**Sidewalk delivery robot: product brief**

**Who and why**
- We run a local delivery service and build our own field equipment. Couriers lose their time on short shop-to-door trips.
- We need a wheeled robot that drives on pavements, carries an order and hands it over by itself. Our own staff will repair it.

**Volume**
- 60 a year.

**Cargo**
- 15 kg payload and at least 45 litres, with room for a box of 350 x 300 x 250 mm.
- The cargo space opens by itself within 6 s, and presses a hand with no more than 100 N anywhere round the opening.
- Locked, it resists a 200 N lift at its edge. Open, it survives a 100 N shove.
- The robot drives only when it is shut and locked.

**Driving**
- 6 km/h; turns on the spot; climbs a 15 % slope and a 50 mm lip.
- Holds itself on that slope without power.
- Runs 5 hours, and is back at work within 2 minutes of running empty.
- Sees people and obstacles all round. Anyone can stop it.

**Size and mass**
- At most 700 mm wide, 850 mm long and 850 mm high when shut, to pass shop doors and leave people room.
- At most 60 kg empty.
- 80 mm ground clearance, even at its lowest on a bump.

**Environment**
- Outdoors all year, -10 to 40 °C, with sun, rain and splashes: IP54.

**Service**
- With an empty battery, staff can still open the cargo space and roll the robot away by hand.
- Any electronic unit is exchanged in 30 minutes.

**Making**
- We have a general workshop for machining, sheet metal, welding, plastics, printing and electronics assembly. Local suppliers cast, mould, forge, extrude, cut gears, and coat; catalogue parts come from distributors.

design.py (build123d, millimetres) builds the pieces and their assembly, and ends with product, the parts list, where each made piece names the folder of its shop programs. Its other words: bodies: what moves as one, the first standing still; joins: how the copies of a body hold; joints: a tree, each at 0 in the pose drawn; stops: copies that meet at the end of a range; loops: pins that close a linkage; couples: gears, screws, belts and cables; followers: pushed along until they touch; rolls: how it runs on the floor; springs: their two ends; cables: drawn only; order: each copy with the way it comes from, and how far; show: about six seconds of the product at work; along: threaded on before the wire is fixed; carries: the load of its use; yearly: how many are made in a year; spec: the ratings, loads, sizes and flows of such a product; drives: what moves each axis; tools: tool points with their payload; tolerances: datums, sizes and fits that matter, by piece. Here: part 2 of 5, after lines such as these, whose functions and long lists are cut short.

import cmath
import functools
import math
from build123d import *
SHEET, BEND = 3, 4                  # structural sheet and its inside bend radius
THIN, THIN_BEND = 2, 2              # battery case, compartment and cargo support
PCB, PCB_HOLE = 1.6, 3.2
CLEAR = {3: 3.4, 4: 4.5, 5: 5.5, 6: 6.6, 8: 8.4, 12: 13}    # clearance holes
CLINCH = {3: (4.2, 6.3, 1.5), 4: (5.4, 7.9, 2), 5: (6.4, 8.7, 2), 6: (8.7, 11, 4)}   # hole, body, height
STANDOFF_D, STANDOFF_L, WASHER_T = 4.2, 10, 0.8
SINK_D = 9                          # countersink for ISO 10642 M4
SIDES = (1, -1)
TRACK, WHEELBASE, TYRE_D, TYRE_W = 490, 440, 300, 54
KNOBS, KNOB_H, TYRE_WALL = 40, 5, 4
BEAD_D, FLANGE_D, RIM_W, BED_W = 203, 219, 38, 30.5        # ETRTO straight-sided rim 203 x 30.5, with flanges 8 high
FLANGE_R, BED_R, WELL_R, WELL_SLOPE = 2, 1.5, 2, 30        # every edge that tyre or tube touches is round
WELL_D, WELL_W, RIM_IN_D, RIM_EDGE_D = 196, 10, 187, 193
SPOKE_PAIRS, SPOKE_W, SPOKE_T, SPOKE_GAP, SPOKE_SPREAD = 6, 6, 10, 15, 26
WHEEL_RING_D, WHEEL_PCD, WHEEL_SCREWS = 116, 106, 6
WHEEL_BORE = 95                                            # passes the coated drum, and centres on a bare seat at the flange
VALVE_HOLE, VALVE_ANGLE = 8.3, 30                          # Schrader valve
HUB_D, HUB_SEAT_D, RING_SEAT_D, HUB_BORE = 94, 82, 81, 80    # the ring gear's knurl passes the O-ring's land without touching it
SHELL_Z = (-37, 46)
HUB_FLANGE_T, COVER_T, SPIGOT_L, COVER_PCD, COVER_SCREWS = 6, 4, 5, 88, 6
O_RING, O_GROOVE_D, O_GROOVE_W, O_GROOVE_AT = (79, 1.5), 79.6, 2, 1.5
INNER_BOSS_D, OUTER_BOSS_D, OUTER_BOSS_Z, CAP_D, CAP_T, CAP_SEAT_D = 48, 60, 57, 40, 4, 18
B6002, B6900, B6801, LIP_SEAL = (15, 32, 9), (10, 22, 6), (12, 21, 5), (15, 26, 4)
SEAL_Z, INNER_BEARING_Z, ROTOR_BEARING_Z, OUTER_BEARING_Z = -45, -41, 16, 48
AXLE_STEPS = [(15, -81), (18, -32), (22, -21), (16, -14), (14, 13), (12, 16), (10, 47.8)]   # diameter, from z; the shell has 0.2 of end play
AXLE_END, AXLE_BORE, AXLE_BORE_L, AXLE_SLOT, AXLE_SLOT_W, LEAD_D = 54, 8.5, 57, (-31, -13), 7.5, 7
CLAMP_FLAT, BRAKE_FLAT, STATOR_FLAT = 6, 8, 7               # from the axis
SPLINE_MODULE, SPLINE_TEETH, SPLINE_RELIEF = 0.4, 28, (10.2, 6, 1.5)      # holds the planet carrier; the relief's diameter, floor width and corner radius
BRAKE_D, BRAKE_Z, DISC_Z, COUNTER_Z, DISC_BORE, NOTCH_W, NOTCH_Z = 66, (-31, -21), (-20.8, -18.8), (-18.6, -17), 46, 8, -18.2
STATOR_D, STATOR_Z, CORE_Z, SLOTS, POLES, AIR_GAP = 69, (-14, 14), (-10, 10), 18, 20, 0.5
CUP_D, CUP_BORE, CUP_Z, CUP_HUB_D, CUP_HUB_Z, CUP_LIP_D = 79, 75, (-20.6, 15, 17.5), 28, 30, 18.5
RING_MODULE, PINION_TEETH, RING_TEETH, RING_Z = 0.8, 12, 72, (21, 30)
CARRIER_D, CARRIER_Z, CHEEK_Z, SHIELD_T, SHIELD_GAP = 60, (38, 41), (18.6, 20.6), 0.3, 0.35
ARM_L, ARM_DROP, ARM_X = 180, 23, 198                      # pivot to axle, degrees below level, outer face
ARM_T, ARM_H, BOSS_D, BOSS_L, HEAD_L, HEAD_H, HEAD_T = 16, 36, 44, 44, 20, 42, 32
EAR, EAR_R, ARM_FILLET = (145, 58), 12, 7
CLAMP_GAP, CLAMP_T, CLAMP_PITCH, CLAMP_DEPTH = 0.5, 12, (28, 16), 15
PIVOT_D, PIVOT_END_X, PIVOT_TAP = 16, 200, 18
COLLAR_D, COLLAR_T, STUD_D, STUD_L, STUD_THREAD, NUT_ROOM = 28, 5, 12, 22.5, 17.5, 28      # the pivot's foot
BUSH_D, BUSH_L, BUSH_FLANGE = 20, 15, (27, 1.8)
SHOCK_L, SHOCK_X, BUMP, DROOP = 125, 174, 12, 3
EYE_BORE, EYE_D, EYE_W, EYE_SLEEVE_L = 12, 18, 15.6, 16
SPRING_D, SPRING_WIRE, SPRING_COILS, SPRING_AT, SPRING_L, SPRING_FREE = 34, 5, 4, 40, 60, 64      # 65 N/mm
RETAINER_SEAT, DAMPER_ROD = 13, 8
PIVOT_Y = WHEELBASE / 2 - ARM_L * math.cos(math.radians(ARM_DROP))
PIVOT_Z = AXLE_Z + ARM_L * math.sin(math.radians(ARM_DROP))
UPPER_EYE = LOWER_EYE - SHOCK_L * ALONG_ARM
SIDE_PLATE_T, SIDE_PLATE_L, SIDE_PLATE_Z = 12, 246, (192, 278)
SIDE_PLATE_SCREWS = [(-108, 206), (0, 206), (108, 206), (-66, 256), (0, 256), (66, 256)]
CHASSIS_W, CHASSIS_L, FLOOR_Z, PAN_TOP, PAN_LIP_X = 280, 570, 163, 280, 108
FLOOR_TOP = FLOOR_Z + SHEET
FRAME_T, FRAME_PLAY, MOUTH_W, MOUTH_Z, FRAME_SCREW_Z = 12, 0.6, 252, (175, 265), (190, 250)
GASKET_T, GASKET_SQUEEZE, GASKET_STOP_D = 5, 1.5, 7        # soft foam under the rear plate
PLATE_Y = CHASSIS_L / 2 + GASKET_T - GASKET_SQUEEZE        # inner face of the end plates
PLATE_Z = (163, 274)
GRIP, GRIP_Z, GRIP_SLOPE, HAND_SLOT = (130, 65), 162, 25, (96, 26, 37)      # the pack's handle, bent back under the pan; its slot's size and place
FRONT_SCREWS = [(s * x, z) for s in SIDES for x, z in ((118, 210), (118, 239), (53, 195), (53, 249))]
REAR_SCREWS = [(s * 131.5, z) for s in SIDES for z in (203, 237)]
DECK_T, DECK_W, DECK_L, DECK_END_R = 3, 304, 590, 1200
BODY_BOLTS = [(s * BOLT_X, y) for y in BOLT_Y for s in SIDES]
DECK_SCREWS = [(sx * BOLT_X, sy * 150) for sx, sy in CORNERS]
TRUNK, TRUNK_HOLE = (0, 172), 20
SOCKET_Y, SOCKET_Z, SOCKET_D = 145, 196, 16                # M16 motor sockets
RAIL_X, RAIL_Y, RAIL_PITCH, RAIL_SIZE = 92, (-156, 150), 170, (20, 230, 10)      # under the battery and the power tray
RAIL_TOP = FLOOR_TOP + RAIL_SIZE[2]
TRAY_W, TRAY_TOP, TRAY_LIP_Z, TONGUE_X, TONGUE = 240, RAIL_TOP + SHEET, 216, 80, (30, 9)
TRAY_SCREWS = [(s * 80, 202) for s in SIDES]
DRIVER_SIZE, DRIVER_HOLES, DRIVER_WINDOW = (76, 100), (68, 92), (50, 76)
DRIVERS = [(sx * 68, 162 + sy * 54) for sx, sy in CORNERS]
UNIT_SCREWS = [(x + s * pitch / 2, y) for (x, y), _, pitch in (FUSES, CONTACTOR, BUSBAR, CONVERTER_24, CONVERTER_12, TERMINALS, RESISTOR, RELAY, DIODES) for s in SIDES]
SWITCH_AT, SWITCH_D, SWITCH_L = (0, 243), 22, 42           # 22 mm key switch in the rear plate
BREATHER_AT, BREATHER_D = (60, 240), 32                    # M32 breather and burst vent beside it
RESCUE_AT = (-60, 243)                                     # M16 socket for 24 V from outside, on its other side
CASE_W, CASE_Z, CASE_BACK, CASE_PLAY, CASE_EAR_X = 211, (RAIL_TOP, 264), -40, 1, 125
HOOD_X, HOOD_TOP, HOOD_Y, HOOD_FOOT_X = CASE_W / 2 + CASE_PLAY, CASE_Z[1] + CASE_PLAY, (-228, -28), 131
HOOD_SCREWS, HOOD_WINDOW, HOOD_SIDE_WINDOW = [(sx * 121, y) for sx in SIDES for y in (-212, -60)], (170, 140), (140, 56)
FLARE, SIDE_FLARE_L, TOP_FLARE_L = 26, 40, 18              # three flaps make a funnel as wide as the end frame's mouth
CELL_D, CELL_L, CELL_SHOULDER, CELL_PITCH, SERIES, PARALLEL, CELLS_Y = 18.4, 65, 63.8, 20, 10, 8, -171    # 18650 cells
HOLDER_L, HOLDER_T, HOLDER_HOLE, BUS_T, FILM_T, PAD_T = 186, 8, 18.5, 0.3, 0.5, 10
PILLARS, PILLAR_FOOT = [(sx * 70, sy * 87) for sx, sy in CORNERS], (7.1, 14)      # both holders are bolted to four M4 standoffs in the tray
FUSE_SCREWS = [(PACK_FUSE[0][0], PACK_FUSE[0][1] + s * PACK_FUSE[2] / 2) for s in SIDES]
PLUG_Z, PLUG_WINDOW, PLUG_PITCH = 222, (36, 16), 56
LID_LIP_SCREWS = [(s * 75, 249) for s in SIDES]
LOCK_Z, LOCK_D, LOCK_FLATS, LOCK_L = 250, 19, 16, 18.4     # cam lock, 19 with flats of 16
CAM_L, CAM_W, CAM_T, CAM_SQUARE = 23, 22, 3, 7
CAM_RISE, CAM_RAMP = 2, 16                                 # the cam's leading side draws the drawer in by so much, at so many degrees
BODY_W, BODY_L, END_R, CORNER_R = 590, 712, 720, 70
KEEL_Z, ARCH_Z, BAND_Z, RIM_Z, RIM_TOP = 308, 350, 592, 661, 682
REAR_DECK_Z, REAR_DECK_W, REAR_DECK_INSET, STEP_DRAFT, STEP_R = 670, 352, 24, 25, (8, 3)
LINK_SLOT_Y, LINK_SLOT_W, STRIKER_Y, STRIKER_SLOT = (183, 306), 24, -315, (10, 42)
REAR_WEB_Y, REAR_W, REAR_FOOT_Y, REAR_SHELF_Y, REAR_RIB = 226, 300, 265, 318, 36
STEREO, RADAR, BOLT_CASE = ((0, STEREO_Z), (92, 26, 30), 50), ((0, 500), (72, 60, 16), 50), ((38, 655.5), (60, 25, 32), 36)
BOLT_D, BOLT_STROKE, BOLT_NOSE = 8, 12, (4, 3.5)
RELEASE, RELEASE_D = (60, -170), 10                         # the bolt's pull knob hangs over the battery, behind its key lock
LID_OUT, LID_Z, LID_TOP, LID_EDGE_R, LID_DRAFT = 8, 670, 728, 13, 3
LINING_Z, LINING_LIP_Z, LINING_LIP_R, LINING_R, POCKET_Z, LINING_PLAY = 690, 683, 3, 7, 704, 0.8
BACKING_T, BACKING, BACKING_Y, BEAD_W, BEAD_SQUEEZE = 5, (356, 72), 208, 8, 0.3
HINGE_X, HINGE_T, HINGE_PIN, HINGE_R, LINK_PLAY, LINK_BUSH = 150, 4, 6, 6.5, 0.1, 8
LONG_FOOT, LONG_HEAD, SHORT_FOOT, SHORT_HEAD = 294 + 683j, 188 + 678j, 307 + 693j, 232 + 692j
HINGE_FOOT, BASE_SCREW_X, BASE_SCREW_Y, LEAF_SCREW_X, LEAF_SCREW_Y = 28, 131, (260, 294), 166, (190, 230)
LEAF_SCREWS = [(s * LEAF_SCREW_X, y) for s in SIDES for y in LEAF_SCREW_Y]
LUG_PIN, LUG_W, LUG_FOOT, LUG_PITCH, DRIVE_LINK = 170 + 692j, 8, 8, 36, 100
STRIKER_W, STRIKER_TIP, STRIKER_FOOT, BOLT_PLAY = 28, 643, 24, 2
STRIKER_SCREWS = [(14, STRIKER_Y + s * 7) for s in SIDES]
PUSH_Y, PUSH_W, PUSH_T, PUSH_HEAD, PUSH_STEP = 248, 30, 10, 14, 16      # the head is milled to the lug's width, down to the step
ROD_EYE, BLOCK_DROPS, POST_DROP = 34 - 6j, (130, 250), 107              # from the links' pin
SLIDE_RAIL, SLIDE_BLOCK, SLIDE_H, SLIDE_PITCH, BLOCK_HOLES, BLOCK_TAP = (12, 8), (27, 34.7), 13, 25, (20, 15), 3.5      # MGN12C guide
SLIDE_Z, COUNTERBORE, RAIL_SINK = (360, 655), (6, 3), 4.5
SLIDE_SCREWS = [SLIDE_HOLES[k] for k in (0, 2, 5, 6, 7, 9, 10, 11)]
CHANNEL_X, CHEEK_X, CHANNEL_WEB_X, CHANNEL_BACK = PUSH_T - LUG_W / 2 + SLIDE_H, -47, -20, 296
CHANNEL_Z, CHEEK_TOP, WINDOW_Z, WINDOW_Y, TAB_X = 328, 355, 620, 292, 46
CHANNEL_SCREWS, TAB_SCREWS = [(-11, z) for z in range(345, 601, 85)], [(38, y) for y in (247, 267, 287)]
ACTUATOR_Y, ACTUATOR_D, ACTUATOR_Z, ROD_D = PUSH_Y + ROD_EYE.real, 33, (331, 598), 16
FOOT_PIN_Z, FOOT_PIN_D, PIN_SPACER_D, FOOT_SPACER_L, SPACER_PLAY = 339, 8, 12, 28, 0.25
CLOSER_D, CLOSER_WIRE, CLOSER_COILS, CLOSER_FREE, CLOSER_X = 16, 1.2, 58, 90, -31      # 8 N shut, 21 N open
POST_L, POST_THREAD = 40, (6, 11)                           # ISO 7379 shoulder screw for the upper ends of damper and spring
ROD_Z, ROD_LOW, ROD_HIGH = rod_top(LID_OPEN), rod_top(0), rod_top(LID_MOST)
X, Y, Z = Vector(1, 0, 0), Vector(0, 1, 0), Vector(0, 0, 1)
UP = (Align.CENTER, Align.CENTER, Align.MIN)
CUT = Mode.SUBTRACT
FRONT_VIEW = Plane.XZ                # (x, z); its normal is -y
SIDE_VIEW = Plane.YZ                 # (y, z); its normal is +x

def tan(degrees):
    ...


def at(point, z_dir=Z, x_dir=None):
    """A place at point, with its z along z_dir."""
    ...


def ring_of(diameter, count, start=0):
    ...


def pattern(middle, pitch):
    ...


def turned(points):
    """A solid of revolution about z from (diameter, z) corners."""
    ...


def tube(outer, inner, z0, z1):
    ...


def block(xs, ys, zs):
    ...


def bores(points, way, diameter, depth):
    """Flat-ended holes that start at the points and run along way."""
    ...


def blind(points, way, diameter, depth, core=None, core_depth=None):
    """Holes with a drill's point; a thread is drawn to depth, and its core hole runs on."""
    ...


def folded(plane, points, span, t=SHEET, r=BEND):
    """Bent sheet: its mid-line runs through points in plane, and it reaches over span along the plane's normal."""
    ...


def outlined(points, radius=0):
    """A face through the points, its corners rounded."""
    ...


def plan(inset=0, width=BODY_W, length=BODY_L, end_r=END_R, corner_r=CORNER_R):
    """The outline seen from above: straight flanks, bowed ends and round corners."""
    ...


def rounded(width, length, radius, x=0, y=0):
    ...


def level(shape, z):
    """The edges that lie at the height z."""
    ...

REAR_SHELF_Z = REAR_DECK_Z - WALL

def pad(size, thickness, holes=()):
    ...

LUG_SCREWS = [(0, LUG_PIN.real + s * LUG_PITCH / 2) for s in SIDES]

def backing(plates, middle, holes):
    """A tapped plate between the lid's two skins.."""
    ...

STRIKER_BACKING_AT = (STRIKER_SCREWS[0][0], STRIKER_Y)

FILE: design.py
def make_hinge_backing():
    tongue = rounded(30, LUG_PITCH + 16, 6, y=LUG_PIN.real - BACKING_Y)
    return backing([rounded(*BACKING, 6), tongue], (0, BACKING_Y), [(5, LEAF_SCREWS), (4, LUG_SCREWS)])


def make_striker_backing():
    return backing([rounded(80, 36, 6)], STRIKER_BACKING_AT, [(4, STRIKER_SCREWS)])


def side_outline(points, radius):
    """A rounded outline in the side view, drawn right through the robot."""
    return extrude(SIDE_VIEW * outlined([(p.real, p.imag) for p in points], radius), BODY_W, both=True, mode=Mode.PRIVATE)


HINGE_MID = HINGE_X - HINGE_T / 2


def hinge_base(sx):
    h, zone = HINGE_T / 2, REAR_DECK_Z + HINGE_T + BEND
    y0, y1, top = BASE_SCREW_Y[0] - 9, BASE_SCREW_Y[1] + 9, SHORT_FOOT.imag + HINGE_R
    with BuildPart() as part:
        add(folded(FRONT_VIEW, [(sx * (HINGE_X - HINGE_FOOT), REAR_DECK_Z + h), (sx * HINGE_MID, REAR_DECK_Z + h), (sx * HINGE_MID, top)], (-BODY_L / 2, -y0), HINGE_T))
        back = SHORT_FOOT.real + HINGE_R
        add(side_outline([complex(y0, RIM_Z), complex(y1, RIM_Z), complex(y1, zone + 4), complex(back, zone + 10), complex(back, top),
                          complex(y0 + 14, top), complex(y0, zone + 10)], 5), mode=Mode.INTERSECT)
        add(bores([(0, p.real, p.imag) for p in (LONG_FOOT, SHORT_FOOT)], X * sx, 4, BODY_W), mode=CUT)
        add(bores([(sx * BASE_SCREW_X, y, REAR_DECK_Z) for y in BASE_SCREW_Y], Z, CLEAR[5], HINGE_T), mode=CUT)
    return part.part


def hinge_leaf(sx):
    h, low = HINGE_T / 2, LONG_HEAD.imag - HINGE_R
    y0, y1 = LONG_HEAD.real - HINGE_R, SHORT_HEAD.real + HINGE_R
    with BuildPart() as part:
        add(folded(FRONT_VIEW, [(sx * (LEAF_SCREW_X + 8), POCKET_Z - h), (sx * HINGE_MID, POCKET_Z - h), (sx * HINGE_MID, low)], (-y1, -y0), HINGE_T))
        add(side_outline([complex(y0, LID_TOP), complex(y0, low), complex(y1 - 20, low), complex(y1, low + 9), complex(y1, LID_TOP)], 5), mode=Mode.INTERSECT)
        add(bores([(0, p.real, p.imag) for p in (LONG_HEAD, SHORT_HEAD)], X * sx, 4, BODY_W), mode=CUT)
        add(bores([(sx * LEAF_SCREW_X, y, POCKET_Z) for y in LEAF_SCREW_Y], -Z, CLEAR[5], HINGE_T), mode=CUT)
    return part.part


def make_left_hinge_base():
    return hinge_base(1)


def make_right_hinge_base():
    return hinge_base(-1)


def make_left_hinge_leaf():
    return hinge_leaf(1)


def make_right_hinge_leaf():
    return hinge_leaf(-1)


LONG_L, SHORT_L = abs(LONG_HEAD - LONG_FOOT), abs(SHORT_HEAD - SHORT_FOOT)


def link(length, width, thickness, eye_d):
    with BuildPart() as part:
        with BuildSketch():
            with Locations((length / 2, 0)):
                SlotCenterToCenter(length, width)
            with Locations((0, 0), (length, 0)):
                Circle(eye_d / 2, mode=CUT)
        extrude(amount=thickness / 2, both=True)
    return part.part


def make_long_link():
    return link(LONG_L, 2 * HINGE_R, HINGE_T, LINK_BUSH)


def make_short_link():
    return link(SHORT_L, 2 * HINGE_R, HINGE_T, LINK_BUSH)


def make_drive_link():
    return link(DRIVE_LINK, 2 * HINGE_PIN, SHEET, HINGE_PIN)


LINK_PIN_GRIP, LINK_PIN_D, LINK_PIN_HEAD, CLIP = LUG_W + 2 * SHEET + 0.6, HINGE_PIN - 0.05, (10, 2), (5, 11, 0.7)   # DIN 6799 clip
FOOT_PIN_GRIP, FOOT_PIN_HEAD, FOOT_CLIP, PIN_TIP = CHANNEL_X - CHEEK_X + 2 * SHEET + 1, (12, 2), (6, 12, 0.7), 2.5


def clevis_pin(d, head, grip, clip):
    end = grip + PIN_TIP
    with BuildPart() as part:
        add(turned([(0, -head[1]), (head[0], -head[1]), (head[0], 0), (d, 0), (d, end), (0, end)]))
        chamfer(level(part, end) + level(part, -head[1]), 0.4)
        add(tube(d + 1, clip[0], grip, grip + clip[2] + 0.05), mode=CUT)
    return part.part


def make_link_pin():
    return clevis_pin(LINK_PIN_D, LINK_PIN_HEAD, LINK_PIN_GRIP, CLIP)


BLOCK_SCREWS = [p for drop in BLOCK_DROPS for p in pattern((0, -drop), BLOCK_HOLES)]


def make_push_bar():
    """Seen from the side, about the drive links' pin. Its head reaches back to the actuator's fork."""
    r, half = PUSH_HEAD / 2, PUSH_W / 2
    waist, foot, (reach, drop) = SLIDE_BLOCK[1] - BLOCK_DROPS[0], -BLOCK_DROPS[1] - BLOCK_HOLES[1], (ROD_EYE.real, ROD_EYE.imag)
    with BuildPart() as part:
        extrude(Pos(0, 0, -LUG_W / 2) * outlined([(-r, r), (-half, waist), (-half, foot), (half, foot), (half, waist), (r, drop - r), (reach + r, drop - r), (reach + r, drop + r)], 5), PUSH_T, dir=Z)
        add(block((-PUSH_W, 2 * reach), (-PUSH_STEP, PUSH_W), (LUG_W / 2, PUSH_T)), mode=CUT)
        with Locations((0, 0), (reach, drop)):
            Hole(HINGE_PIN / 2)
        with Locations((0, -POST_DROP)):
            Hole(POST_THREAD[0] / 2)
        with Locations([at((x, y, -LUG_W / 2), -Z) for x, y in BLOCK_SCREWS]):
            CounterBoreHole(CLEAR[3] / 2, COUNTERBORE[0] / 2, COUNTERBORE[1])
    return part.part


TAB_Z = REAR_SHELF_Z - SHEET


def make_guide_channel():
    """Screwed to the rear frame's web and, by a tab, under its shelf. The tall flange carries the rail."""
    h, zone = SHEET / 2, SHEET + BEND
    left, right, y, through = CHEEK_X - h, CHANNEL_X + h, REAR_WEB_Y + SHEET + h, CHANNEL_X - CHEEK_X + 2 * SHEET
    with BuildPart() as part:
        add(folded(Plane.XY, [(left, CHANNEL_BACK), (left, y), (right, y), (right, CHANNEL_BACK)], (CHANNEL_Z, WINDOW_Z)))
        add(folded(FRONT_VIEW, [(right, WINDOW_Z - zone), (right, TAB_Z - h), (TAB_X, TAB_Z - h)], (-CHANNEL_BACK, -REAR_WEB_Y - SHEET - zone - 2)))
        with BuildSketch(FRONT_VIEW.offset(-REAR_WEB_Y)):
            with Locations((CHANNEL_WEB_X, CHEEK_TOP)):
                RectangleRounded(through, RIM_TOP, 10, align=(Align.MAX, Align.MIN))
        extrude(amount=REAR_WEB_Y - CHANNEL_BACK, mode=CUT)
        add(bores([(CHEEK_X - SHEET, pin, FOOT_PIN_Z) for pin in (PUSH_Y, ACTUATOR_Y)], X, FOOT_PIN_D + 0.2, through), mode=CUT)
        add(bores([(CHANNEL_X, PUSH_Y, z) for z in SLIDE_SCREWS], X, CLINCH[3][0], SHEET), mode=CUT)
        add(bores([(x, REAR_WEB_Y + SHEET, z) for x, z in CHANNEL_SCREWS], Y, CLINCH[4][0], SHEET), mode=CUT)
        add(bores([(x, y, TAB_Z) for x, y in TAB_SCREWS], -Z, CLINCH[4][0], SHEET), mode=CUT)
    return part.part


CLOSER_Z = (FOOT_PIN_Z + PIN_SPACER_D / 2, ROD_Z - POST_DROP - PIN_SPACER_D / 2)


def make_closing_spring():
    """Hooked over a spacer on each of the damper's pins.."""
    with BuildPart() as part:
        add(tube(CLOSER_D, CLOSER_D - 2 * CLOSER_WIRE, 0, CLOSER_Z[1] - CLOSER_Z[0]))
    return part.part


def lug_outline():
    """The lug from the side, about its pin."""
    top = POCKET_Z - LUG_PIN.imag
    half = [(7, -7), (7, top - LUG_FOOT), (LUG_PITCH / 2 + 6, top - LUG_FOOT), (LUG_PITCH / 2 + 6, top)]
    with BuildSketch(mode=Mode.PRIVATE) as s:
        Polygon(*half, *((-x, y) for x, y in half[::-1]), align=None)
        fillet(s.vertices().group_by(Axis.Y)[0], 6)
        fillet([v for v in s.vertices() if abs(v.X) < 8 and v.Y > 0], 4.5)
    return s.sketch


def make_lid_lug():
    with BuildPart() as part:
        extrude(lug_outline(), LUG_W / 2, both=True)
        Hole(HINGE_PIN / 2)
        add(bores([(y - LUG_PIN.real, POCKET_Z - LUG_PIN.imag, 0) for _, y in LUG_SCREWS], -Y, CLEAR[4], LUG_FOOT), mode=CUT)
    return part.part


def make_striker():
    h, bolt_z = SHEET / 2, BOLT_CASE[0][1]
    with BuildPart() as part:
        add(folded(FRONT_VIEW, [(STRIKER_FOOT, LINING_Z - h), (0, LINING_Z - h), (0, STRIKER_TIP)], (-STRIKER_Y - STRIKER_W / 2, -STRIKER_Y + STRIKER_W / 2)))
        with BuildSketch(SIDE_VIEW):
            with Locations((STRIKER_Y, STRIKER_TIP)):
                RectangleRounded(STRIKER_W, 70, 8, align=(Align.CENTER, Align.MIN))
            with Locations((STRIKER_Y, bolt_z - BOLT_D / 2 - BOLT_PLAY)):
                RectangleRounded(BOLT_D + 2 * BOLT_PLAY, 26, 3, align=(Align.CENTER, Align.MIN), mode=CUT)
        extrude(amount=2 * STRIKER_FOOT, both=True, mode=Mode.INTERSECT)
        add(bores([(x, y, LINING_Z) for x, y in STRIKER_SCREWS], -Z, CLEAR[4], SHEET), mode=CUT)
    return part.part


# ================================================================ chassis
WALL_X = CHASSIS_W / 2
FRAME_SCREWS = [(sy * (CHASSIS_L - FRAME_T) / 2, z) for sy in SIDES for z in FRAME_SCREW_Z]
RAILS = [(sx * RAIL_X, y) for y in RAIL_Y for sx in SIDES]
RAIL_SCREWS = [(x, y + sy * RAIL_PITCH / 2) for x, y in RAILS for sy in SIDES]
PIVOTS = [(sy * PIVOT_Y, PIVOT_Z) for sy in SIDES]
DRIVER_STANDOFFS = [p for middle in DRIVERS for p in pattern(middle, DRIVER_HOLES)]


def make_chassis_pan():
    h = SHEET / 2
    half = [(PAN_LIP_X, PAN_TOP - h), (WALL_X - h, PAN_TOP - h), (WALL_X - h, FLOOR_Z + h)]
    with BuildPart() as part:
        add(folded(FRONT_VIEW, half + [(-x, z) for x, z in half[::-1]], (-CHASSIS_L / 2, CHASSIS_L / 2)))
        add(bores([(x, y, FLOOR_Z) for x, y in HOOD_SCREWS + RAIL_SCREWS], Z, CLEAR[4], SHEET), mode=CUT)
        for d, points in ((CLINCH[6][0], BODY_BOLTS), (CLINCH[4][0], DECK_SCREWS)):
            add(bores([(x, y, PAN_TOP) for x, y in points], -Z, d, SHEET), mode=CUT)
        for d, points in ((CLEAR[4], FRAME_SCREWS), (CLINCH[6][0], SIDE_PLATE_SCREWS), (NUT_ROOM, PIVOTS), (SOCKET_D + 0.4, [(sy * SOCKET_Y, SOCKET_Z) for sy in SIDES])):
            add(bores([(-WALL_X, y, z) for y, z in points], X, d, CHASSIS_W), mode=CUT)
    return part.part


def mouth(grow=0):
    return rounded(MOUTH_W + 2 * grow, MOUTH_Z[1] - MOUTH_Z[0] + 2 * grow, 2 + grow, y=sum(MOUTH_Z) / 2)


def make_end_frame():
    """End pieces are drawn as seen from outside, at their height."""
    half = WALL_X - SHEET
    with BuildPart() as part:
        with BuildSketch():
            with Locations((0, FLOOR_TOP)):
                RectangleRounded(2 * half, PAN_TOP - SHEET - FRAME_PLAY - FLOOR_TOP, BEND + 1, align=(Align.CENTER, Align.MIN))
            with Locations((0, PAN_TOP)):
                Rectangle(2 * PAN_LIP_X - 1, 2 * SHEET, align=(Align.CENTER, Align.MAX))
            add(mouth(), mode=CUT)
            with Locations(REAR_SCREWS):
                Circle(2, mode=CUT)
        extrude(amount=FRAME_T)
        add(bores([(-half, z, FRAME_T / 2) for z in FRAME_SCREW_Z], X, 4, 2 * half), mode=CUT)
    return part.part


def end_outline(holes, diameter):
    with BuildSketch(mode=Mode.PRIVATE) as s:
        add(rounded(CHASSIS_W, PLATE_Z[1] - PLATE_Z[0], 6, y=sum(PLATE_Z) / 2))
        with Locations(holes):
            Circle(diameter / 2, mode=CUT)
    return s.sketch


def make_end_gasket():
    with BuildPart() as part:
        extrude(end_outline(REAR_SCREWS, GASKET_STOP_D) - mouth(), GASKET_T)
    return part.part


def make_rear_plate():
    with BuildPart() as part:
        extrude(end_outline(REAR_SCREWS + TRAY_SCREWS, CLEAR[4]), SHEET)
        for place, d in ((SWITCH_AT, SWITCH_D), (BREATHER_AT, BREATHER_D), (RESCUE_AT, SOCKET_D)):
            with Locations(place):
                Hole(d / 2 + 0.25)
    return part.part


def make_front_plate():
    """The battery's front wall. Fingers reach its handle from below to draw the pack, and carry it by the same slot."""
    (width, length), h = GRIP, SHEET / 2
    knee, slope = Vector(0, GRIP_Z, h), Vector(0, -math.sin(math.radians(GRIP_SLOPE)), -math.cos(math.radians(GRIP_SLOPE)))
    root, tip = GRIP_Z + (BEND + h) * tan(45 - GRIP_SLOPE / 2) + 1, knee + slope * length
    with BuildPart() as part:
        extrude(end_outline(FRONT_SCREWS, CLEAR[4]), SHEET)
        add(block((-width / 2 - SHEET, width / 2 + SHEET), (GRIP_Z, root), (0, SHEET)), mode=CUT)      # reliefs for the bend
        add(folded(SIDE_VIEW, [(root + BEND, h), (knee.Y, knee.Z), (tip.Y, tip.Z)], (-width / 2, width / 2)))
        fillet([e for e in part.edges() if abs((e.center() - tip).length - width / 2) < 0.01 and e.length < SHEET + 0.01], 15)
        with BuildSketch(Plane(knee + slope * HAND_SLOT[2], X, X.cross(slope))):
            SlotOverall(*HAND_SLOT[:2])
        extrude(amount=SHEET, both=True, mode=CUT)
        with BuildSketch():
            with Locations((0, LOCK_Z)):
                Circle(LOCK_D / 2 + 0.15)
                Rectangle(LOCK_FLATS + 0.3, 2 * LOCK_D, mode=Mode.INTERSECT)
        extrude(amount=SHEET, mode=CUT)
    return part.part


def make_deck():
    with BuildPart() as part:
        with BuildSketch():
            add(plan(0, DECK_W, DECK_L, DECK_END_R, 14))
            with Locations(BODY_BOLTS):
                Circle(3.5, mode=CUT)
            with Locations(TRUNK):
                Circle(TRUNK_HOLE / 2, mode=CUT)
            with Locations(RELEASE):
                Circle(RELEASE_D / 2 + 0.2, mode=CUT)
        extrude(amount=DECK_T)
        with Locations([(x, y, DECK_T) for x, y in DECK_SCREWS]):
            CounterSinkHole(CLEAR[4] / 2, SINK_D / 2, counter_sink_angle=90)
    return part.part


def side_plate_outline():
    half, (low, high) = SIDE_PLATE_L / 2, SIDE_PLATE_Z
    return outlined([(-half, low), (half, low), (half, low + 30), (half - 12, high), (12 - half, high), (-half, low + 30)], 8)


UPPER_EYES = [(sy * UPPER_EYE.real, UPPER_EYE.imag) for sy in SIDES]


def make_suspension_plate():
    """Carries both arms and shock absorbers of a side. z = 0 lies on the chassis wall."""
    with BuildPart() as part:
        extrude(side_plate_outline(), SIDE_PLATE_T)
        for d, points, depth in ((CLEAR[6], SIDE_PLATE_SCREWS, SIDE_PLATE_T), (8, UPPER_EYES, SIDE_PLATE_T), (CLEAR[STUD_D], PIVOTS, SIDE_PLATE_T), (COLLAR_D, PIVOTS, COLLAR_T)):
            add(bores([(y, z, SIDE_PLATE_T) for y, z in points], -Z, d, depth), mode=CUT)
    return part.part


def plug_face(plane, depth):
    """Cuts the window and screw holes of the battery's plug or socket."""
    with BuildSketch(plane, mode=Mode.PRIVATE) as s:
        with Locations((0, PLUG_Z)):
            RectangleRounded(PLUG_WINDOW[0] + 1, PLUG_WINDOW[1] + 1, 2)
        with Locations([(sx * PLUG_PITCH / 2, PLUG_Z) for sx in SIDES]):
            Circle(CLEAR[4] / 2)
    return extrude(s.sketch, depth, mode=Mode.PRIVATE)


def make_compartment():
    h, zone, knee = THIN / 2, THIN + THIN_BEND, HOOD_Y[0] - 3
    half = [(HOOD_FOOT_X, FLOOR_TOP + h), (HOOD_X + h, FLOOR_TOP + h), (HOOD_X + h, HOOD_TOP + h)]
    with BuildPart() as part:
        add(folded(FRONT_VIEW, half + [(-x, z) for x, z in half[::-1]], (zone - HOOD_Y[1], -HOOD_Y[0]), THIN, THIN_BEND))
        add(folded(SIDE_VIEW, [(knee - TOP_FLARE_L, HOOD_TOP + h + TOP_FLARE_L * tan(FLARE)), (knee, HOOD_TOP + h), (HOOD_Y[1] + h, HOOD_TOP + h), (HOOD_Y[1] + h, FLOOR_TOP + 4)],
                   (zone - HOOD_X, HOOD_X - zone), THIN, THIN_BEND))
        for sx in SIDES:
            flap = [(HOOD_X + h, knee + 10), (HOOD_X + h, knee), (HOOD_X + h + SIDE_FLARE_L * tan(FLARE), knee - SIDE_FLARE_L)]
            add(folded(Plane.XY, [(sx * x, y) for x, y in flap], (RAIL_TOP - zone, HOOD_TOP - zone), THIN, THIN_BEND))
        extrude(Pos(0, 0, HOOD_TOP) * rounded(*HOOD_WINDOW, 20, y=sum(HOOD_Y) / 2), THIN, mode=CUT)
        extrude(SIDE_VIEW * rounded(*HOOD_SIDE_WINDOW, 20, sum(HOOD_Y) / 2, sum(CASE_Z) / 2), HOOD_X + THIN, both=True, mode=CUT)
        add(plug_face(FRONT_VIEW.offset(-HOOD_Y[1]), -THIN), mode=CUT)
        add(bores([(x, y, FLOOR_TOP) for x, y in HOOD_SCREWS], Z, CLINCH[4][0], THIN), mode=CUT)
        with BuildSketch(FRONT_VIEW.offset(-HOOD_Y[1])):   # slots for the power tray's tongues
            with Locations([(sx * TONGUE_X, RAIL_TOP + SHEET / 2) for sx in SIDES]):
                RectangleRounded(TONGUE[0] + 1.6, SHEET + 1.2, 0.5)
        extrude(amount=-THIN, mode=CUT)
    return part.part


def make_drawer_rail():
    with BuildPart() as part:
        extrude(rounded(*RAIL_SIZE[:2], 3), RAIL_SIZE[2])
        add(bores([(0, sy * RAIL_PITCH / 2, 0) for sy in SIDES], Z, 4, RAIL_SIZE[2]), mode=CUT)
    return part.part


def make_power_tray():
    """Two tongues hold its front end in the compartment's wall; its lip is screwed to the rear plate."""
    h, front = SHEET / 2, HOOD_Y[1] + THIN + 1
    with BuildPart() as part:
        add(folded(SIDE_VIEW, [(front, RAIL_TOP + h), (PLATE_Y - h, RAIL_TOP + h), (PLATE_Y - h, TRAY_LIP_Z)], (-TRAY_W / 2, TRAY_W / 2)))
        for sx in SIDES:
            extrude(Pos(0, 0, RAIL_TOP) * rounded(TONGUE[0], 2 * TONGUE[1], 5, sx * TONGUE_X, front), SHEET)
        for middle in DRIVERS:
            extrude(Pos(0, 0, RAIL_TOP) * rounded(*DRIVER_WINDOW, 10, *middle), SHEET, mode=CUT)
        add(bores([(x, y, RAIL_TOP) for x, y in DRIVER_STANDOFFS], Z, STANDOFF_D, SHEET), mode=CUT)
        add(bores([(x, PLATE_Y, z) for x, z in TRAY_SCREWS], -Y, CLINCH[4][0], SHEET), mode=CUT)
        with Locations([at((x, y, RAIL_TOP), -Z) for x, y in UNIT_SCREWS]):
            CounterSinkHole(CLEAR[4] / 2, SINK_D / 2, counter_sink_angle=90)
    return part.part


# ================================================================ battery
CASE_ZONE = THIN + THIN_BEND + 1
CASE_SIDE_TOP = CASE_Z[1] - THIN

def make_battery_tray():
    h, half, floor = THIN / 2, CASE_W / 2, CASE_Z[0] + THIN / 2
    with BuildPart() as part:
        add(folded(FRONT_VIEW, [(h - half, CASE_SIDE_TOP), (h - half, floor), (half - h, floor), (half - h, CASE_SIDE_TOP)], (CASE_ZONE - CASE_BACK, PLATE_Y - CASE_ZONE), THIN, THIN_BEND))
        add(folded(SIDE_VIEW, [(h - PLATE_Y, 205), (h - PLATE_Y, floor), (CASE_BACK - h, floor), (CASE_BACK - h, CASE_SIDE_TOP - 2.5)], (CASE_ZONE - half, half - CASE_ZONE), THIN, THIN_BEND))
        for sx in SIDES:                                   # ears for the front plate
            add(folded(Plane.XY, [(sx * (half - h), 20 - PLATE_Y), (sx * (half - h), h - PLATE_Y), (sx * CASE_EAR_X, h - PLATE_Y)], (198, 251), THIN, THIN_BEND))
        add(bores([(x, -PLATE_Y, z) for x, z in FRONT_SCREWS], Y, CLINCH[4][0], THIN), mode=CUT)
        add(bores([(x, CASE_BACK, z) for x, z in LID_LIP_SCREWS], -Y, CLINCH[4][0], THIN), mode=CUT)
        add(bores([(x, CASE_BACK, z) for x, z in FUSE_SCREWS], -Y, CLEAR[4], THIN), mode=CUT)
        add(bores([(x, CELLS_Y + y, CASE_Z[0]) for x, y in PILLARS], Z, PILLAR_FOOT[0], THIN), mode=CUT)
        add(plug_face(FRONT_VIEW.offset(-CASE_BACK), THIN), mode=CUT)
    return part.part


def make_battery_cover():
    h, half, top = THIN / 2, CASE_W / 2, CASE_Z[1] - THIN / 2
    with BuildPart() as part:
        add(folded(SIDE_VIEW, [(h - PLATE_Y, 239), (h - PLATE_Y, top), (CASE_BACK + h, top), (CASE_BACK + h, 239)], (CASE_ZONE - half, half - CASE_ZONE), THIN, THIN_BEND))
        add(block((-half, half), (CASE_ZONE - PLATE_Y, CASE_BACK - CASE_ZONE), (CASE_SIDE_TOP, CASE_Z[1])))
        extrude(Pos(0, 0, CASE_Z[1]) * rounded(2 * CAM_L + 10, 44, 4, y=-PLATE_Y), -40, mode=CUT)     # room for the lock
        add(bores([(x, -PLATE_Y, z) for x, z in FRONT_SCREWS], Y, CLINCH[4][0], THIN), mode=CUT)
        add(bores([(x, CASE_BACK, z) for x, z in LID_LIP_SCREWS], Y, CLEAR[4], THIN), mode=CUT)
    return part.part


CELL_X = [(k - (SERIES - 1) / 2) * CELL_PITCH for k in range(SERIES)]
CELL_Y = [(k - (PARALLEL - 1) / 2) * CELL_PITCH for k in range(PARALLEL)]
BLOCK_SIZE = (SERIES * CELL_PITCH + 3, PARALLEL * CELL_PITCH + 3)
HOLDER_SIZE, BUS_L = (BLOCK_SIZE[0], HOLDER_L), PARALLEL * CELL_PITCH - 4
SENSE_TAB, END_TAB = (4, HOLDER_L / 2), (10, HOLDER_L / 2 + 8)      # width, and reach from the block's middle


def make_cell_holder():
    with BuildPart() as part:
        with BuildSketch():
            RectangleRounded(*HOLDER_SIZE, 6)
            with GridLocations(CELL_PITCH, CELL_PITCH, SERIES, PARALLEL):
                Circle(HOLDER_HOLE / 2, mode=CUT)
            with Locations(PILLARS):
                Circle(CLEAR[4] / 2, mode=CUT)
        extrude(amount=HOLDER_T)
    return part.part


def make_cell_insulator():
    """Flame-retardant film over the buses of each side."""
    with BuildPart() as part:
        with BuildSketch():
            RectangleRounded(BLOCK_SIZE[0], HOLDER_L + 4, 6)
            with Locations(PILLARS):
                Circle(4.5, mode=CUT)
        extrude(amount=FILM_T)
    return part.part


def bus(rows, tab):
    """Joins rows of cells. A slit at each cell lets the strip settle on its cap, where a laser welds it. A lead is soldered to the tab."""
    with BuildPart() as part:
        with BuildSketch():
            RectangleRounded(rows * CELL_PITCH - 4, BUS_L, 3)
            RectangleRounded(*tab, 1, align=(Align.CENTER, Align.MIN))
            with GridLocations(CELL_PITCH, CELL_PITCH, rows, PARALLEL):
                SlotOverall(10, 1.2, rotation=90, mode=CUT)
        extrude(amount=BUS_T)
    return part.part


def make_bus_plate():
    return bus(2, SENSE_TAB)


def make_end_bus():
    return bus(1, END_TAB)


def make_cell_pad():
    return pad(BLOCK_SIZE, PAD_T)


def make_lock_cam():
    with BuildPart() as part:
        with BuildSketch():
            with Locations((0, (CAM_L - 8) / 2)):
                RectangleRounded(CAM_W, CAM_L + 8, 5)
            Rectangle(CAM_SQUARE + 0.1, CAM_SQUARE + 0.1, mode=CUT)
        extrude(amount=CAM_T)
        split(bisect_by=Plane(origin=(CAM_W / 2, 0, CAM_T - CAM_RISE), z_dir=(tan(CAM_RAMP), 0, 1)), keep=Keep.BOTTOM)
    return part.part


# ================================================================ suspension
ARM_END = ARM_L + CLAMP_FLAT - CLAMP_GAP
CLAMP_SCREWS = pattern((0, HEAD_T / 2), CLAMP_PITCH)


def arm_head():
    """The clamp's block: the axle lies in a round-bottomed slot."""
    d = AXLE_STEPS[0][0]
    with BuildSketch(mode=Mode.PRIVATE) as s:
        Polygon((ARM_L - HEAD_L, -HEAD_H / 2), (ARM_END, -HEAD_H / 2), (ARM_END, HEAD_H / 2), (ARM_L - HEAD_L, HEAD_H / 2), align=None)
        with Locations((ARM_L + d, 0)):
            SlotCenterToCenter(2 * d, d, mode=CUT)
    return s.sketch


def arm_outline(hand):
    """The arm from the side: pivot at the origin, axle on x, the shock absorber's ear toward hand."""
    neck, knee = ARM_H / 2, ARM_L / 2
    with BuildSketch(mode=Mode.PRIVATE) as s:
        Circle(BOSS_D / 2)
        Polygon((0, -neck), (knee, -HEAD_H / 2), (ARM_L - HEAD_L, -HEAD_H / 2), (ARM_L - HEAD_L, HEAD_H / 2), (knee, HEAD_H / 2), (0, neck), align=None)
        add(arm_head())
        with Locations((EAR[0], hand * EAR[1] / 2)):
            SlotCenterToCenter(EAR[1], 2 * EAR_R, rotation=90)
        fillet([v for v in s.vertices() if 5 < v.X < BOSS_D / 2 or abs(abs(v.X - EAR[0]) - EAR_R) < 0.01 and abs(v.Y) < HEAD_H], ARM_FILLET)
    return s.sketch


def swing_arm(hand):
    """z = 0 is the outer face."""
    with BuildPart() as part:
        extrude(arm_outline(hand), ARM_T, dir=Z)
        extrude(arm_head(), HEAD_T, dir=Z)
        Cylinder(BOSS_D / 2, BOSS_L, align=UP)
        Hole(BUSH_D / 2)
        add(bores([(EAR[0], hand * EAR[1], 0)], Z, 8, ARM_T), mode=CUT)
        add(blind([(ARM_END, y, z) for y, z in CLAMP_SCREWS], -X, 6, CLAMP_DEPTH, 5, CLAMP_DEPTH + 3), mode=CUT)
    return part.part


def make_swing_arm_a():
    return swing_arm(1)


def make_swing_arm_b():
    return swing_arm(-1)


def make_axle_cap():
    with BuildPart() as part:
        with BuildSketch():
            RectangleRounded(HEAD_H, HEAD_T, 3)
            with GridLocations(*CLAMP_PITCH, 2, 2):
                Circle(CLEAR[6] / 2, mode=CUT)
        extrude(amount=CLAMP_T)
    return part.part


PLATE_X = WALL_X + SIDE_PLATE_T                             # the suspension plates' outer face
PIVOT_L = PIVOT_END_X - PLATE_X + COLLAR_T
PIVOT_RUN_D, COLLAR_FIT_D = PIVOT_D - 0.2, COLLAR_D - 0.1   # pressed in, a bush closes by 0.08


def make_pivot_pin():
    """A stub axle from hardened and tempered bar; z = 0 under its collar, which a nut draws into the suspension plate."""
    with BuildPart() as part:
        add(turned([(0, -STUD_L), (STUD_D, -STUD_L), (STUD_D, 0), (COLLAR_FIT_D, 0), (COLLAR_FIT_D, COLLAR_T), (PIVOT_RUN_D, COLLAR_T), (PIVOT_RUN_D, PIVOT_L), (0, PIVOT_L)]))
        chamfer(level(part, PIVOT_L) + level(part, -STUD_L), 1)
        chamfer(max(level(part, 0), key=lambda e: e.length), 0.5)
        add(blind([(0, 0, PIVOT_L)], -Z, 8, PIVOT_TAP, 6.8, PIVOT_TAP + 4), mode=CUT)
    return part.part


BUSH_PRESS_D = BUSH_D + 0.08


def make_pivot_bush():
    with BuildPart() as part:
        add(turned([(PIVOT_D, -BUSH_FLANGE[1]), (BUSH_FLANGE[0], -BUSH_FLANGE[1]), (BUSH_FLANGE[0], 0), (BUSH_PRESS_D, 0), (BUSH_PRESS_D, BUSH_L - 0.6),
                    (BUSH_PRESS_D - 1.2, BUSH_L), (PIVOT_D, BUSH_L)]))
    return part.part


EYE_X = SHOCK_X - EYE_SLEEVE_L / 2
SPACER_D, SPACER_L, EYE_SLEEVE_D = 24, EYE_X - PLATE_X, EYE_BORE - 0.06


def distance_tube(outside, length, edge):
    with BuildPart() as part:
        add(tube(outside, CLEAR[8], 0, length))
        chamfer(part.edges().filter_by(GeomType.CIRCLE).group_by(SortBy.RADIUS)[-1], edge)
    return part.part


def make_shock_spacer():
    return distance_tube(SPACER_D, SPACER_L, 0.5)


def make_shock_sleeve():
    """Its screw clamps it, and the shock absorber's eye turns on it.."""
    return distance_tube(EYE_SLEEVE_D, EYE_SLEEVE_L, 0.3)


def make_spring():
    with BuildPart() as part:
        add(tube(SPRING_D, SPRING_D - 2 * SPRING_WIRE, 0, SPRING_L))
    return part.part


def make_spring_retainer():
    """Slips over the damper's rod from the side and drops on its seat."""
    with BuildPart() as part:
        with BuildSketch():
            Circle(SPRING_D / 2 + 1)
            Circle(RETAINER_SEAT / 2 + 0.15, mode=CUT)
            Rectangle(SPRING_D, DAMPER_ROD + 0.6, align=(Align.MIN, Align.CENTER), mode=CUT)
        extrude(amount=SHEET)
    return part.part


# ================================================================ wheel and hub motor
HUB_FLANGE_Z = (-SPOKE_T / 2 - HUB_FLANGE_T, -SPOKE_T / 2)
HUB_FIT_D, WHEEL_SEAT_D, SPIGOT_D = HUB_D - 0.1, WHEEL_BORE - 0.1, HUB_SEAT_D - 0.06
COVER_HOLES, WHEEL_HOLES = ring_of(COVER_PCD, COVER_SCREWS), ring_of(WHEEL_PCD, WHEEL_SCREWS, 30)
COVER_TAP = 8
INNER_SEAT, OUTER_SEAT, ROTOR_SEAT = (size[1] - 0.012 for size in (B6002, B6900, B6801))     # M7
VALVE_WAY = Vector(*ring_of(2, 1, VALVE_ANGLE)[0])
INNER_FACE, OUTER_FACE = SHELL_Z[0] + SPIGOT_L, SHELL_Z[1] - SPIGOT_L
OUTER_TOP = SHELL_Z[1] + COVER_T


def spoke_windows():
    with BuildSketch(mode=Mode.PRIVATE) as s:
        Circle(RIM_IN_D / 2 - 2)
        Circle(WHEEL_RING_D / 2, mode=CUT)
        with PolarLocations(0, SPOKE_PAIRS):
            for sy in SIDES:
                root, tip, w = sy * SPOKE_GAP / 2, sy * SPOKE_SPREAD / 2, SPOKE_W / 2
                add(outlined([(HUB_D / 2, root - w), (RIM_IN_D / 2, tip - w), (RIM_IN_D / 2, tip + w), (HUB_D / 2, root + w)]), mode=CUT)
        fillet(s.vertices(), 3)
    return s.sketch


def make_wheel():
    bed, brink = BED_W / 2, WELL_W / 2 + (BEAD_D - WELL_D) / 2 * tan(WELL_SLOPE)
    rounds = [(FLANGE_D, bed, FLANGE_R), (BEAD_D, bed, BED_R), (BEAD_D, brink, WELL_R), (WELL_D, WELL_W / 2, WELL_R)]
    half = [(WHEEL_BORE, SPOKE_T / 2), (RIM_IN_D, SPOKE_T / 2), (RIM_EDGE_D, RIM_W / 2), (FLANGE_D - 2, RIM_W / 2), (FLANGE_D, RIM_W / 2 - 1), *((d, z) for d, z, _ in rounds)]
    with BuildPart() as part:
        with BuildSketch(Plane.XZ) as section:
            add(outlined([(d / 2, z) for d, z in half] + [(d / 2, -z) for d, z in half[::-1]]))
            for d, z, radius in rounds:
                fillet([v for v in section.vertices() if math.dist((v.X, abs(v.Y)), (d / 2, z)) < 0.01], radius)
        revolve(axis=Axis.Z)
        extrude(spoke_windows(), SPOKE_T, both=True, mode=CUT)
        with Locations(WHEEL_HOLES):
            Hole(CLEAR[4] / 2)
        add(bores([VALVE_WAY * (WELL_D + 1) / 2], -VALVE_WAY, VALVE_HOLE, 10), mode=CUT)
    return part.part


def make_hub_shell():
    z0, z1 = SHELL_Z
    with BuildPart() as part:
        add(turned([(HUB_SEAT_D + 1, z0), (HUB_FIT_D, z0), (HUB_FIT_D, HUB_FLANGE_Z[0]), (WHEEL_RING_D, HUB_FLANGE_Z[0]), (WHEEL_RING_D, HUB_FLANGE_Z[1]),
                    (WHEEL_SEAT_D, HUB_FLANGE_Z[1]), (WHEEL_SEAT_D, SPOKE_T / 2 - 1), (HUB_FIT_D, SPOKE_T / 2),
                    (HUB_FIT_D, z1), (HUB_SEAT_D + 1, z1), (HUB_SEAT_D, z1 - 1), (HUB_SEAT_D, RING_Z[1] + 0.5), (RING_SEAT_D, RING_Z[1] - 0.5),
                    (RING_SEAT_D, RING_Z[0]), (HUB_BORE, RING_Z[0]), (HUB_BORE, INNER_FACE + 1), (HUB_SEAT_D, INNER_FACE + 1), (HUB_SEAT_D, z0 + 1)]))
        add(bores([(x, y, HUB_FLANGE_Z[0]) for x, y in WHEEL_HOLES], Z, 4, HUB_FLANGE_T), mode=CUT)
        for z, way in ((z0, Z), (z1, -Z)):
            add(blind([(x, y, z) for x, y in COVER_HOLES], way, 3, COVER_TAP, 2.5, COVER_TAP + 2), mode=CUT)
    return part.part


def o_groove(face, way):
    """From and to along z, for the spigot whose end is face."""
    return sorted((face + way * O_GROOVE_AT, face + way * (O_GROOVE_AT + O_GROOVE_W)))


def make_inner_cover():
    back = SHELL_Z[0] - COVER_T
    with BuildPart() as part:
        add(turned([(LIP_SEAL[1], SEAL_Z), (INNER_BOSS_D - 8, SEAL_Z), (INNER_BOSS_D, back), (HUB_FIT_D - 1, back), (HUB_FIT_D, back + 0.5), (HUB_FIT_D, SHELL_Z[0]),
                    (SPIGOT_D, SHELL_Z[0]), (SPIGOT_D, INNER_FACE - 0.5), (SPIGOT_D - 1, INNER_FACE), (B6002[1] + 1, INNER_FACE), (INNER_SEAT, INNER_FACE - 0.5),
                    (INNER_SEAT, INNER_BEARING_Z), (LIP_SEAL[1], INNER_BEARING_Z)]))
        add(tube(HUB_SEAT_D + 2, O_GROOVE_D, *o_groove(INNER_FACE, -1)), mode=CUT)
        add(bores([(x, y, back) for x, y in COVER_HOLES], Z, CLEAR[3], COVER_T), mode=CUT)
    return part.part


COVER_POCKET, CARRIER_ROOM = (72, 44.5), 24


def make_outer_cover():
    seat = OUTER_BEARING_Z + B6900[2]
    with BuildPart() as part:
        add(turned([(CAP_SEAT_D, OUTER_BOSS_Z), (OUTER_BOSS_D - 4, OUTER_BOSS_Z), (OUTER_BOSS_D, OUTER_BOSS_Z - 2), (OUTER_BOSS_D, OUTER_TOP), (HUB_FIT_D - 1, OUTER_TOP),
                    (HUB_FIT_D, OUTER_TOP - 0.5), (HUB_FIT_D, SHELL_Z[1]), (SPIGOT_D, SHELL_Z[1]), (SPIGOT_D, OUTER_FACE + 0.5), (SPIGOT_D - 1, OUTER_FACE),
                    (COVER_POCKET[0], OUTER_FACE), COVER_POCKET, (CARRIER_ROOM, COVER_POCKET[1]), (CARRIER_ROOM, OUTER_BEARING_Z - 1), (OUTER_SEAT, OUTER_BEARING_Z),
                    (OUTER_SEAT, seat), (CAP_SEAT_D, seat)]))
        add(tube(HUB_SEAT_D + 2, O_GROOVE_D, *o_groove(OUTER_FACE, 1)), mode=CUT)
        add(bores([(x, y, SHELL_Z[1]) for x, y in COVER_HOLES], Z, CLEAR[3], COVER_T), mode=CUT)
    return part.part


CAP_PLUG = (CAP_SEAT_D + 0.07, 2.5)


def make_hub_cap():
    with BuildPart() as part:
        add(turned([(0, -CAP_PLUG[1]), (CAP_PLUG[0] - 0.8, -CAP_PLUG[1]), (CAP_PLUG[0], 0.4 - CAP_PLUG[1]), (CAP_PLUG[0], 0), (CAP_D, 0), (CAP_D, CAP_T), (0, CAP_T)]))
        fillet(level(part, CAP_T), 2)
    return part.part


AXLE_PROFILE = [p for (d, z0), (_, z1) in zip(AXLE_STEPS, AXLE_STEPS[1:] + [(0, AXLE_END)]) for p in ((d, z0), (d, z1))]
CLAMP_Z = (ARM_X - HEAD_T - TRACK / 2 - 0.1, ARM_X - TRACK / 2 + 0.1)
AXLE_FLATS = [(CLAMP_FLAT, *CLAMP_Z), (BRAKE_FLAT, INNER_FACE, BRAKE_Z[1]), (STATOR_FLAT, STATOR_Z[0], AXLE_STEPS[4][1])]
SPLINE_D, SPLINE_Z = AXLE_STEPS[-2][0], (CARRIER_Z[0], AXLE_STEPS[-1][1])


def spline_gaps(play=0):
    """The gaps between the spline's teeth, less play. Their involute flanks are drawn straight"""
    pitch_r, half = SPLINE_MODULE * SPLINE_TEETH / 2, math.pi * SPLINE_MODULE / 4 - play
    flank = [(pitch_r + rise, half + rise * tan(20)) for rise in (play - 1.25 * SPLINE_MODULE, 2 * SPLINE_MODULE)]
    with BuildSketch(mode=Mode.PRIVATE) as s:
        with PolarLocations(0, SPLINE_TEETH):
            Polygon(*((x, -y) for x, y in flank), *flank[::-1], align=None)
    return s.sketch


def make_axle():
    """From hardened and tempered bar. The gearing's whole reaction passes through the relief behind the spline."""
    neck, floor, corner = SPLINE_RELIEF
    with BuildPart() as part:
        add(turned([(0, AXLE_STEPS[0][1]), *AXLE_PROFILE, (0, AXLE_END)]))
        chamfer(level(part, AXLE_END) + level(part, AXLE_STEPS[0][1]), 0.5)
        for height, z0, z1 in AXLE_FLATS:
            add(block((height, 20), (-20, 20), (z0, z1)), mode=CUT)
        with BuildSketch(Plane.XZ):
            with Locations((neck / 2, SPLINE_Z[0] - floor / 2)):
                RectangleRounded(SPLINE_D / 2, floor + 2 * corner, corner, align=(Align.MIN, Align.CENTER))
        revolve(axis=Axis.Z, mode=CUT)
        extrude(Pos(0, 0, SPLINE_Z[0]) * spline_gaps(), SPLINE_Z[1] - SPLINE_Z[0], mode=CUT)
        add(blind([(0, 0, AXLE_STEPS[0][1])], Z, AXLE_BORE, AXLE_BORE_L), mode=CUT)
        with BuildSketch(SIDE_VIEW):                       # the lead's way out of the bore
            with Locations((0, sum(AXLE_SLOT) / 2)):
                SlotOverall(AXLE_SLOT[1] - AXLE_SLOT[0], AXLE_SLOT_W, rotation=90)
        extrude(amount=20, mode=CUT)
    return part.part


def make_rotor_cup():
    """The magnet ring stops on a shoulder; two notches in the skirt drive the brake's disc."""
    z0, floor, back = CUP_Z
    with BuildPart() as part:
        add(turned([(CUP_BORE + 0.8, z0), (CUP_D, z0), (CUP_D, back - 1), (CUP_D - 2, back), (CUP_HUB_D, back), (CUP_HUB_D, CUP_HUB_Z), (B6801[1] + 1, CUP_HUB_Z),
                    (ROTOR_SEAT, CUP_HUB_Z - 0.5), (ROTOR_SEAT, ROTOR_BEARING_Z), (CUP_LIP_D, ROTOR_BEARING_Z), (CUP_LIP_D, floor), (CUP_BORE - 2, floor),
                    (CUP_BORE - 2, CORE_Z[1]), (CUP_BORE, CORE_Z[1]), (CUP_BORE, z0 + 0.4)]))
        add(block((-CUP_D, CUP_D), (-NOTCH_W / 2, NOTCH_W / 2), (z0, NOTCH_Z)), mode=CUT)
    return part.part


# ================================================================ bought parts
def bought(*features, less=()):
    with BuildPart() as part:
        add(list(features))
        if less:
            add(list(less), mode=CUT)
    return part.part


def hexagon(across, z0, z1):
    return Solid.extrude(Pos(0, 0, z0) * Face(Wire.make_polygon(ring_of(across / math.cos(math.pi / 6), 6))), Z * (z1 - z0))


def shank(d, length):
    return [(0, -length), (d - 0.7, -length), (d, 0.35 - length)]


def cap_screw(d, length):
    head, key = {3: (5.5, 2.5), 4: (7, 3), 6: (10, 5)}[d]
    return bought(turned([*shank(d, length), (d, 0), (head, 0), (head, 0.9 * d), (head - 0.2 * d, d), (0, d)]), less=[hexagon(key, 0.45 * d, d)])


def button_screw(d, length):
    head, key = {3: (5.7, 2), 4: (7.6, 2.5), 5: (9.5, 3), 6: (10.5, 4), 8: (14, 5)}[d]
    high = 0.55 * d
    with BuildPart() as part:
        add(turned([*shank(d, length), (d, 0), (head, 0), (head, high), (0, high)]))
        fillet(level(part, high), 0.8 * high)
        add(hexagon(key, 0.4 * high, high), mode=CUT)
    return part.part


def sunk_screw(d, length):
    return bought(turned([*shank(d, length), (d, -0.62 * d), (2.24 * d, 0), (0, 0)]), less=[hexagon(2.5, -1.6, 0)])


def tapping_screw(d, length):
    head, high = 1.9 * d, 0.83 * d
    return bought(turned([(0, -length), (0.2 * d, -length), (d, 0.8 * d - length), (d, 0), (head, 0), (head, 0.55 * high), (0.65 * head, high), (0, high)]),
                  less=[block((-0.4 * d, 0.4 * d), (-0.3, 0.3), (high / 2, high)), block((-0.3, 0.3), (-0.4 * d, 0.4 * d), (high / 2, high))])


def shoulder_screw(d, length, thread, thread_l, head, high, key):
    """Its origin is the shoulder's end, which bears on the work."""
    return bought(turned([*shank(thread, thread_l), (thread, 0), (d - 0.05, 0), (d - 0.05, length), (head, length), (head, length + high - 0.4), (head - 0.8, length + high), (0, length + high)]),
                  less=[hexagon(key, length + 0.3 * high, length + high)])


def clinch_nut(d):
    hole, body, high = CLINCH[d]
    return bought(turned([(d, -0.9), (hole, -0.9), (hole, 0), (body, 0), (body, high), (d, high)]))


def hex_nut(d, across, high):
    return bought(hexagon(across, 0, high), less=bores([(0, 0, 0)], Z, d, high))


def bearing_rings(size):
    bore, outside, width = size
    race, land = bore + 0.32 * (outside - bore), outside - 0.3 * (outside - bore)
    return bought(tube(race, bore, 0, width)), bought(turned([(race + 0.2, 0.3), (land, 0.3), (land, 0), (outside, 0), (outside, width), (land, width), (land, width - 0.3), (race + 0.2, width - 0.3)]))


def e_clip(groove, outside, thick):
    return bought(tube(outside, groove, 0, thick), less=[block((0, outside), (-0.42 * groove, 0.42 * groove), (0, thick))])


def cell():
    return bought(turned([(0, 0), (CELL_D - 0.8, 0), (CELL_D, 0.5), (CELL_D, CELL_SHOULDER - 0.5), (CELL_D - 0.8, CELL_SHOULDER), (6.6, CELL_SHOULDER), (6.6, CELL_L), (0, CELL_L)]))


def shoulder_strip():
    """Keeps the bus on a row's plus ends off the cans."""
    return bought(extrude(Pos(0, 0, CELL_SHOULDER) * rounded(CELL_D, BUS_L + 3, 8), BUS_T, mode=Mode.PRIVATE), less=bores([(0, y, CELL_SHOULDER) for y in CELL_Y], Z, 9, BUS_T))


BEAD_H = (FLANGE_D - BEAD_D) / 2 + 2.5                      # the sidewall leaves the bead above the flange


def tyre():
    """A carcass on the rim's bed, with five staggered rows of knobs."""
    r, crown = TYRE_W / 2 - 1, TYRE_D / 2 - KNOB_H
    with BuildPart() as part:
        with BuildSketch(Plane.XZ):
            for wall, mode in ((0, Mode.ADD), (TYRE_WALL, CUT)):
                with Locations((crown - r, 0)):
                    Circle(r - wall, mode=mode)
            Rectangle(FLANGE_D + 0.4, TYRE_D, mode=CUT)
            with Locations([(BEAD_D / 2, sz * (BED_W - TYRE_WALL - 2) / 2) for sz in SIDES]):
                RectangleRounded(BEAD_H, TYRE_WALL + 2, BED_R, align=(Align.MIN, Align.CENTER))
            with Locations([(FLANGE_D / 2 + 0.2, sz * (BED_W + TYRE_WALL) / 2) for sz in SIDES]):
                Rectangle(2.3, TYRE_WALL + 4, align=(Align.MIN, Align.CENTER))
        revolve(axis=Axis.Z)
        knob = Solid.make_box(KNOB_H + 2, 11, 9, Plane((r - 2, -5.5, -4.5)))
        add([Rot(0, 0, (k + shift) * 360 / KNOBS) * Pos(crown - r, 0, 0) * Rot(0, lean, 0) * knob
             for k in range(KNOBS) for lean, shift in ((0, 0), (29, 0.5), (-29, 0.5), (58, 0), (-58, 0))])
    return part.part


def inner_tube():
    """It fills the carcass. Its valve stands in the rim's hole and is bent outward."""
    r, shoulder = TYRE_W / 2 - 1, BEAD_D / 2 + BEAD_H + 0.1
    with BuildPart() as part:
        with BuildSketch(Plane.XZ) as section:
            with Locations((TYRE_D / 2 - KNOB_H - r, 0)):
                Circle(r - TYRE_WALL - 0.1)
            Rectangle(2 * shoulder, TYRE_D, mode=CUT)
            with Locations((BEAD_D / 2, 0)):
                Rectangle(BEAD_H + 0.5, BED_W - 2 * TYRE_WALL - 4.2, align=(Align.MIN, Align.CENTER))
            offset(amount=-1, kind=Kind.INTERSECTION, mode=CUT)
        revolve(axis=Axis.Z)
        root, knee = VALVE_WAY * (BEAD_D / 2 + 0.5), VALVE_WAY * (RIM_IN_D / 2 - 11)
        add([*bores([root], -VALVE_WAY, 8, (root - knee).length), *bores([knee - Z * 5], Z, 8.6, 20)])
        add([*bores([root + VALVE_WAY], -VALVE_WAY, 2, (root - knee).length + 1), *bores([knee - Z * 2], Z, 3, 20)], mode=CUT)
    return part.part


def d_bore(diameter, flat, z0, z1):
    return Solid.make_cylinder(diameter / 2, z1 - z0, Plane((0, 0, z0))) - block((flat, diameter), (-diameter, diameter), (z0, z1))


def stator():
    """Hub, yoke and a wound tooth at each slot."""
    coil = extrude(SIDE_VIEW.offset(20) * rounded(6.6, STATOR_Z[1] - STATOR_Z[0], 3.2, y=sum(STATOR_Z) / 2), 12, mode=Mode.PRIVATE)
    shoe = tube(STATOR_D, STATOR_D - 5.5, *CORE_Z) & block((0, STATOR_D), (-5, 5), CORE_Z)
    return bought(turned([(0, STATOR_Z[0]), (24, STATOR_Z[0]), (24, CORE_Z[0]), (41, CORE_Z[0]), (41, CORE_Z[1]), (24, CORE_Z[1]), (24, AXLE_STEPS[4][1]), (0, AXLE_STEPS[4][1])]),
                  *(Rot(0, 0, k * 360 / SLOTS) * shape for k in range(SLOTS) for shape in (coil, shoe)), less=[d_bore(AXLE_STEPS[3][0] + 0.06, STATOR_FLAT + 0.03, *STATOR_Z)])


def hall_board():
    return bought(tube(STATOR_D - 2, 26, STATOR_Z[0] - PCB, STATOR_Z[0]), less=[block((-STATOR_D, 0), (-STATOR_D, STATOR_D), BRAKE_Z[1:] + (0,))])
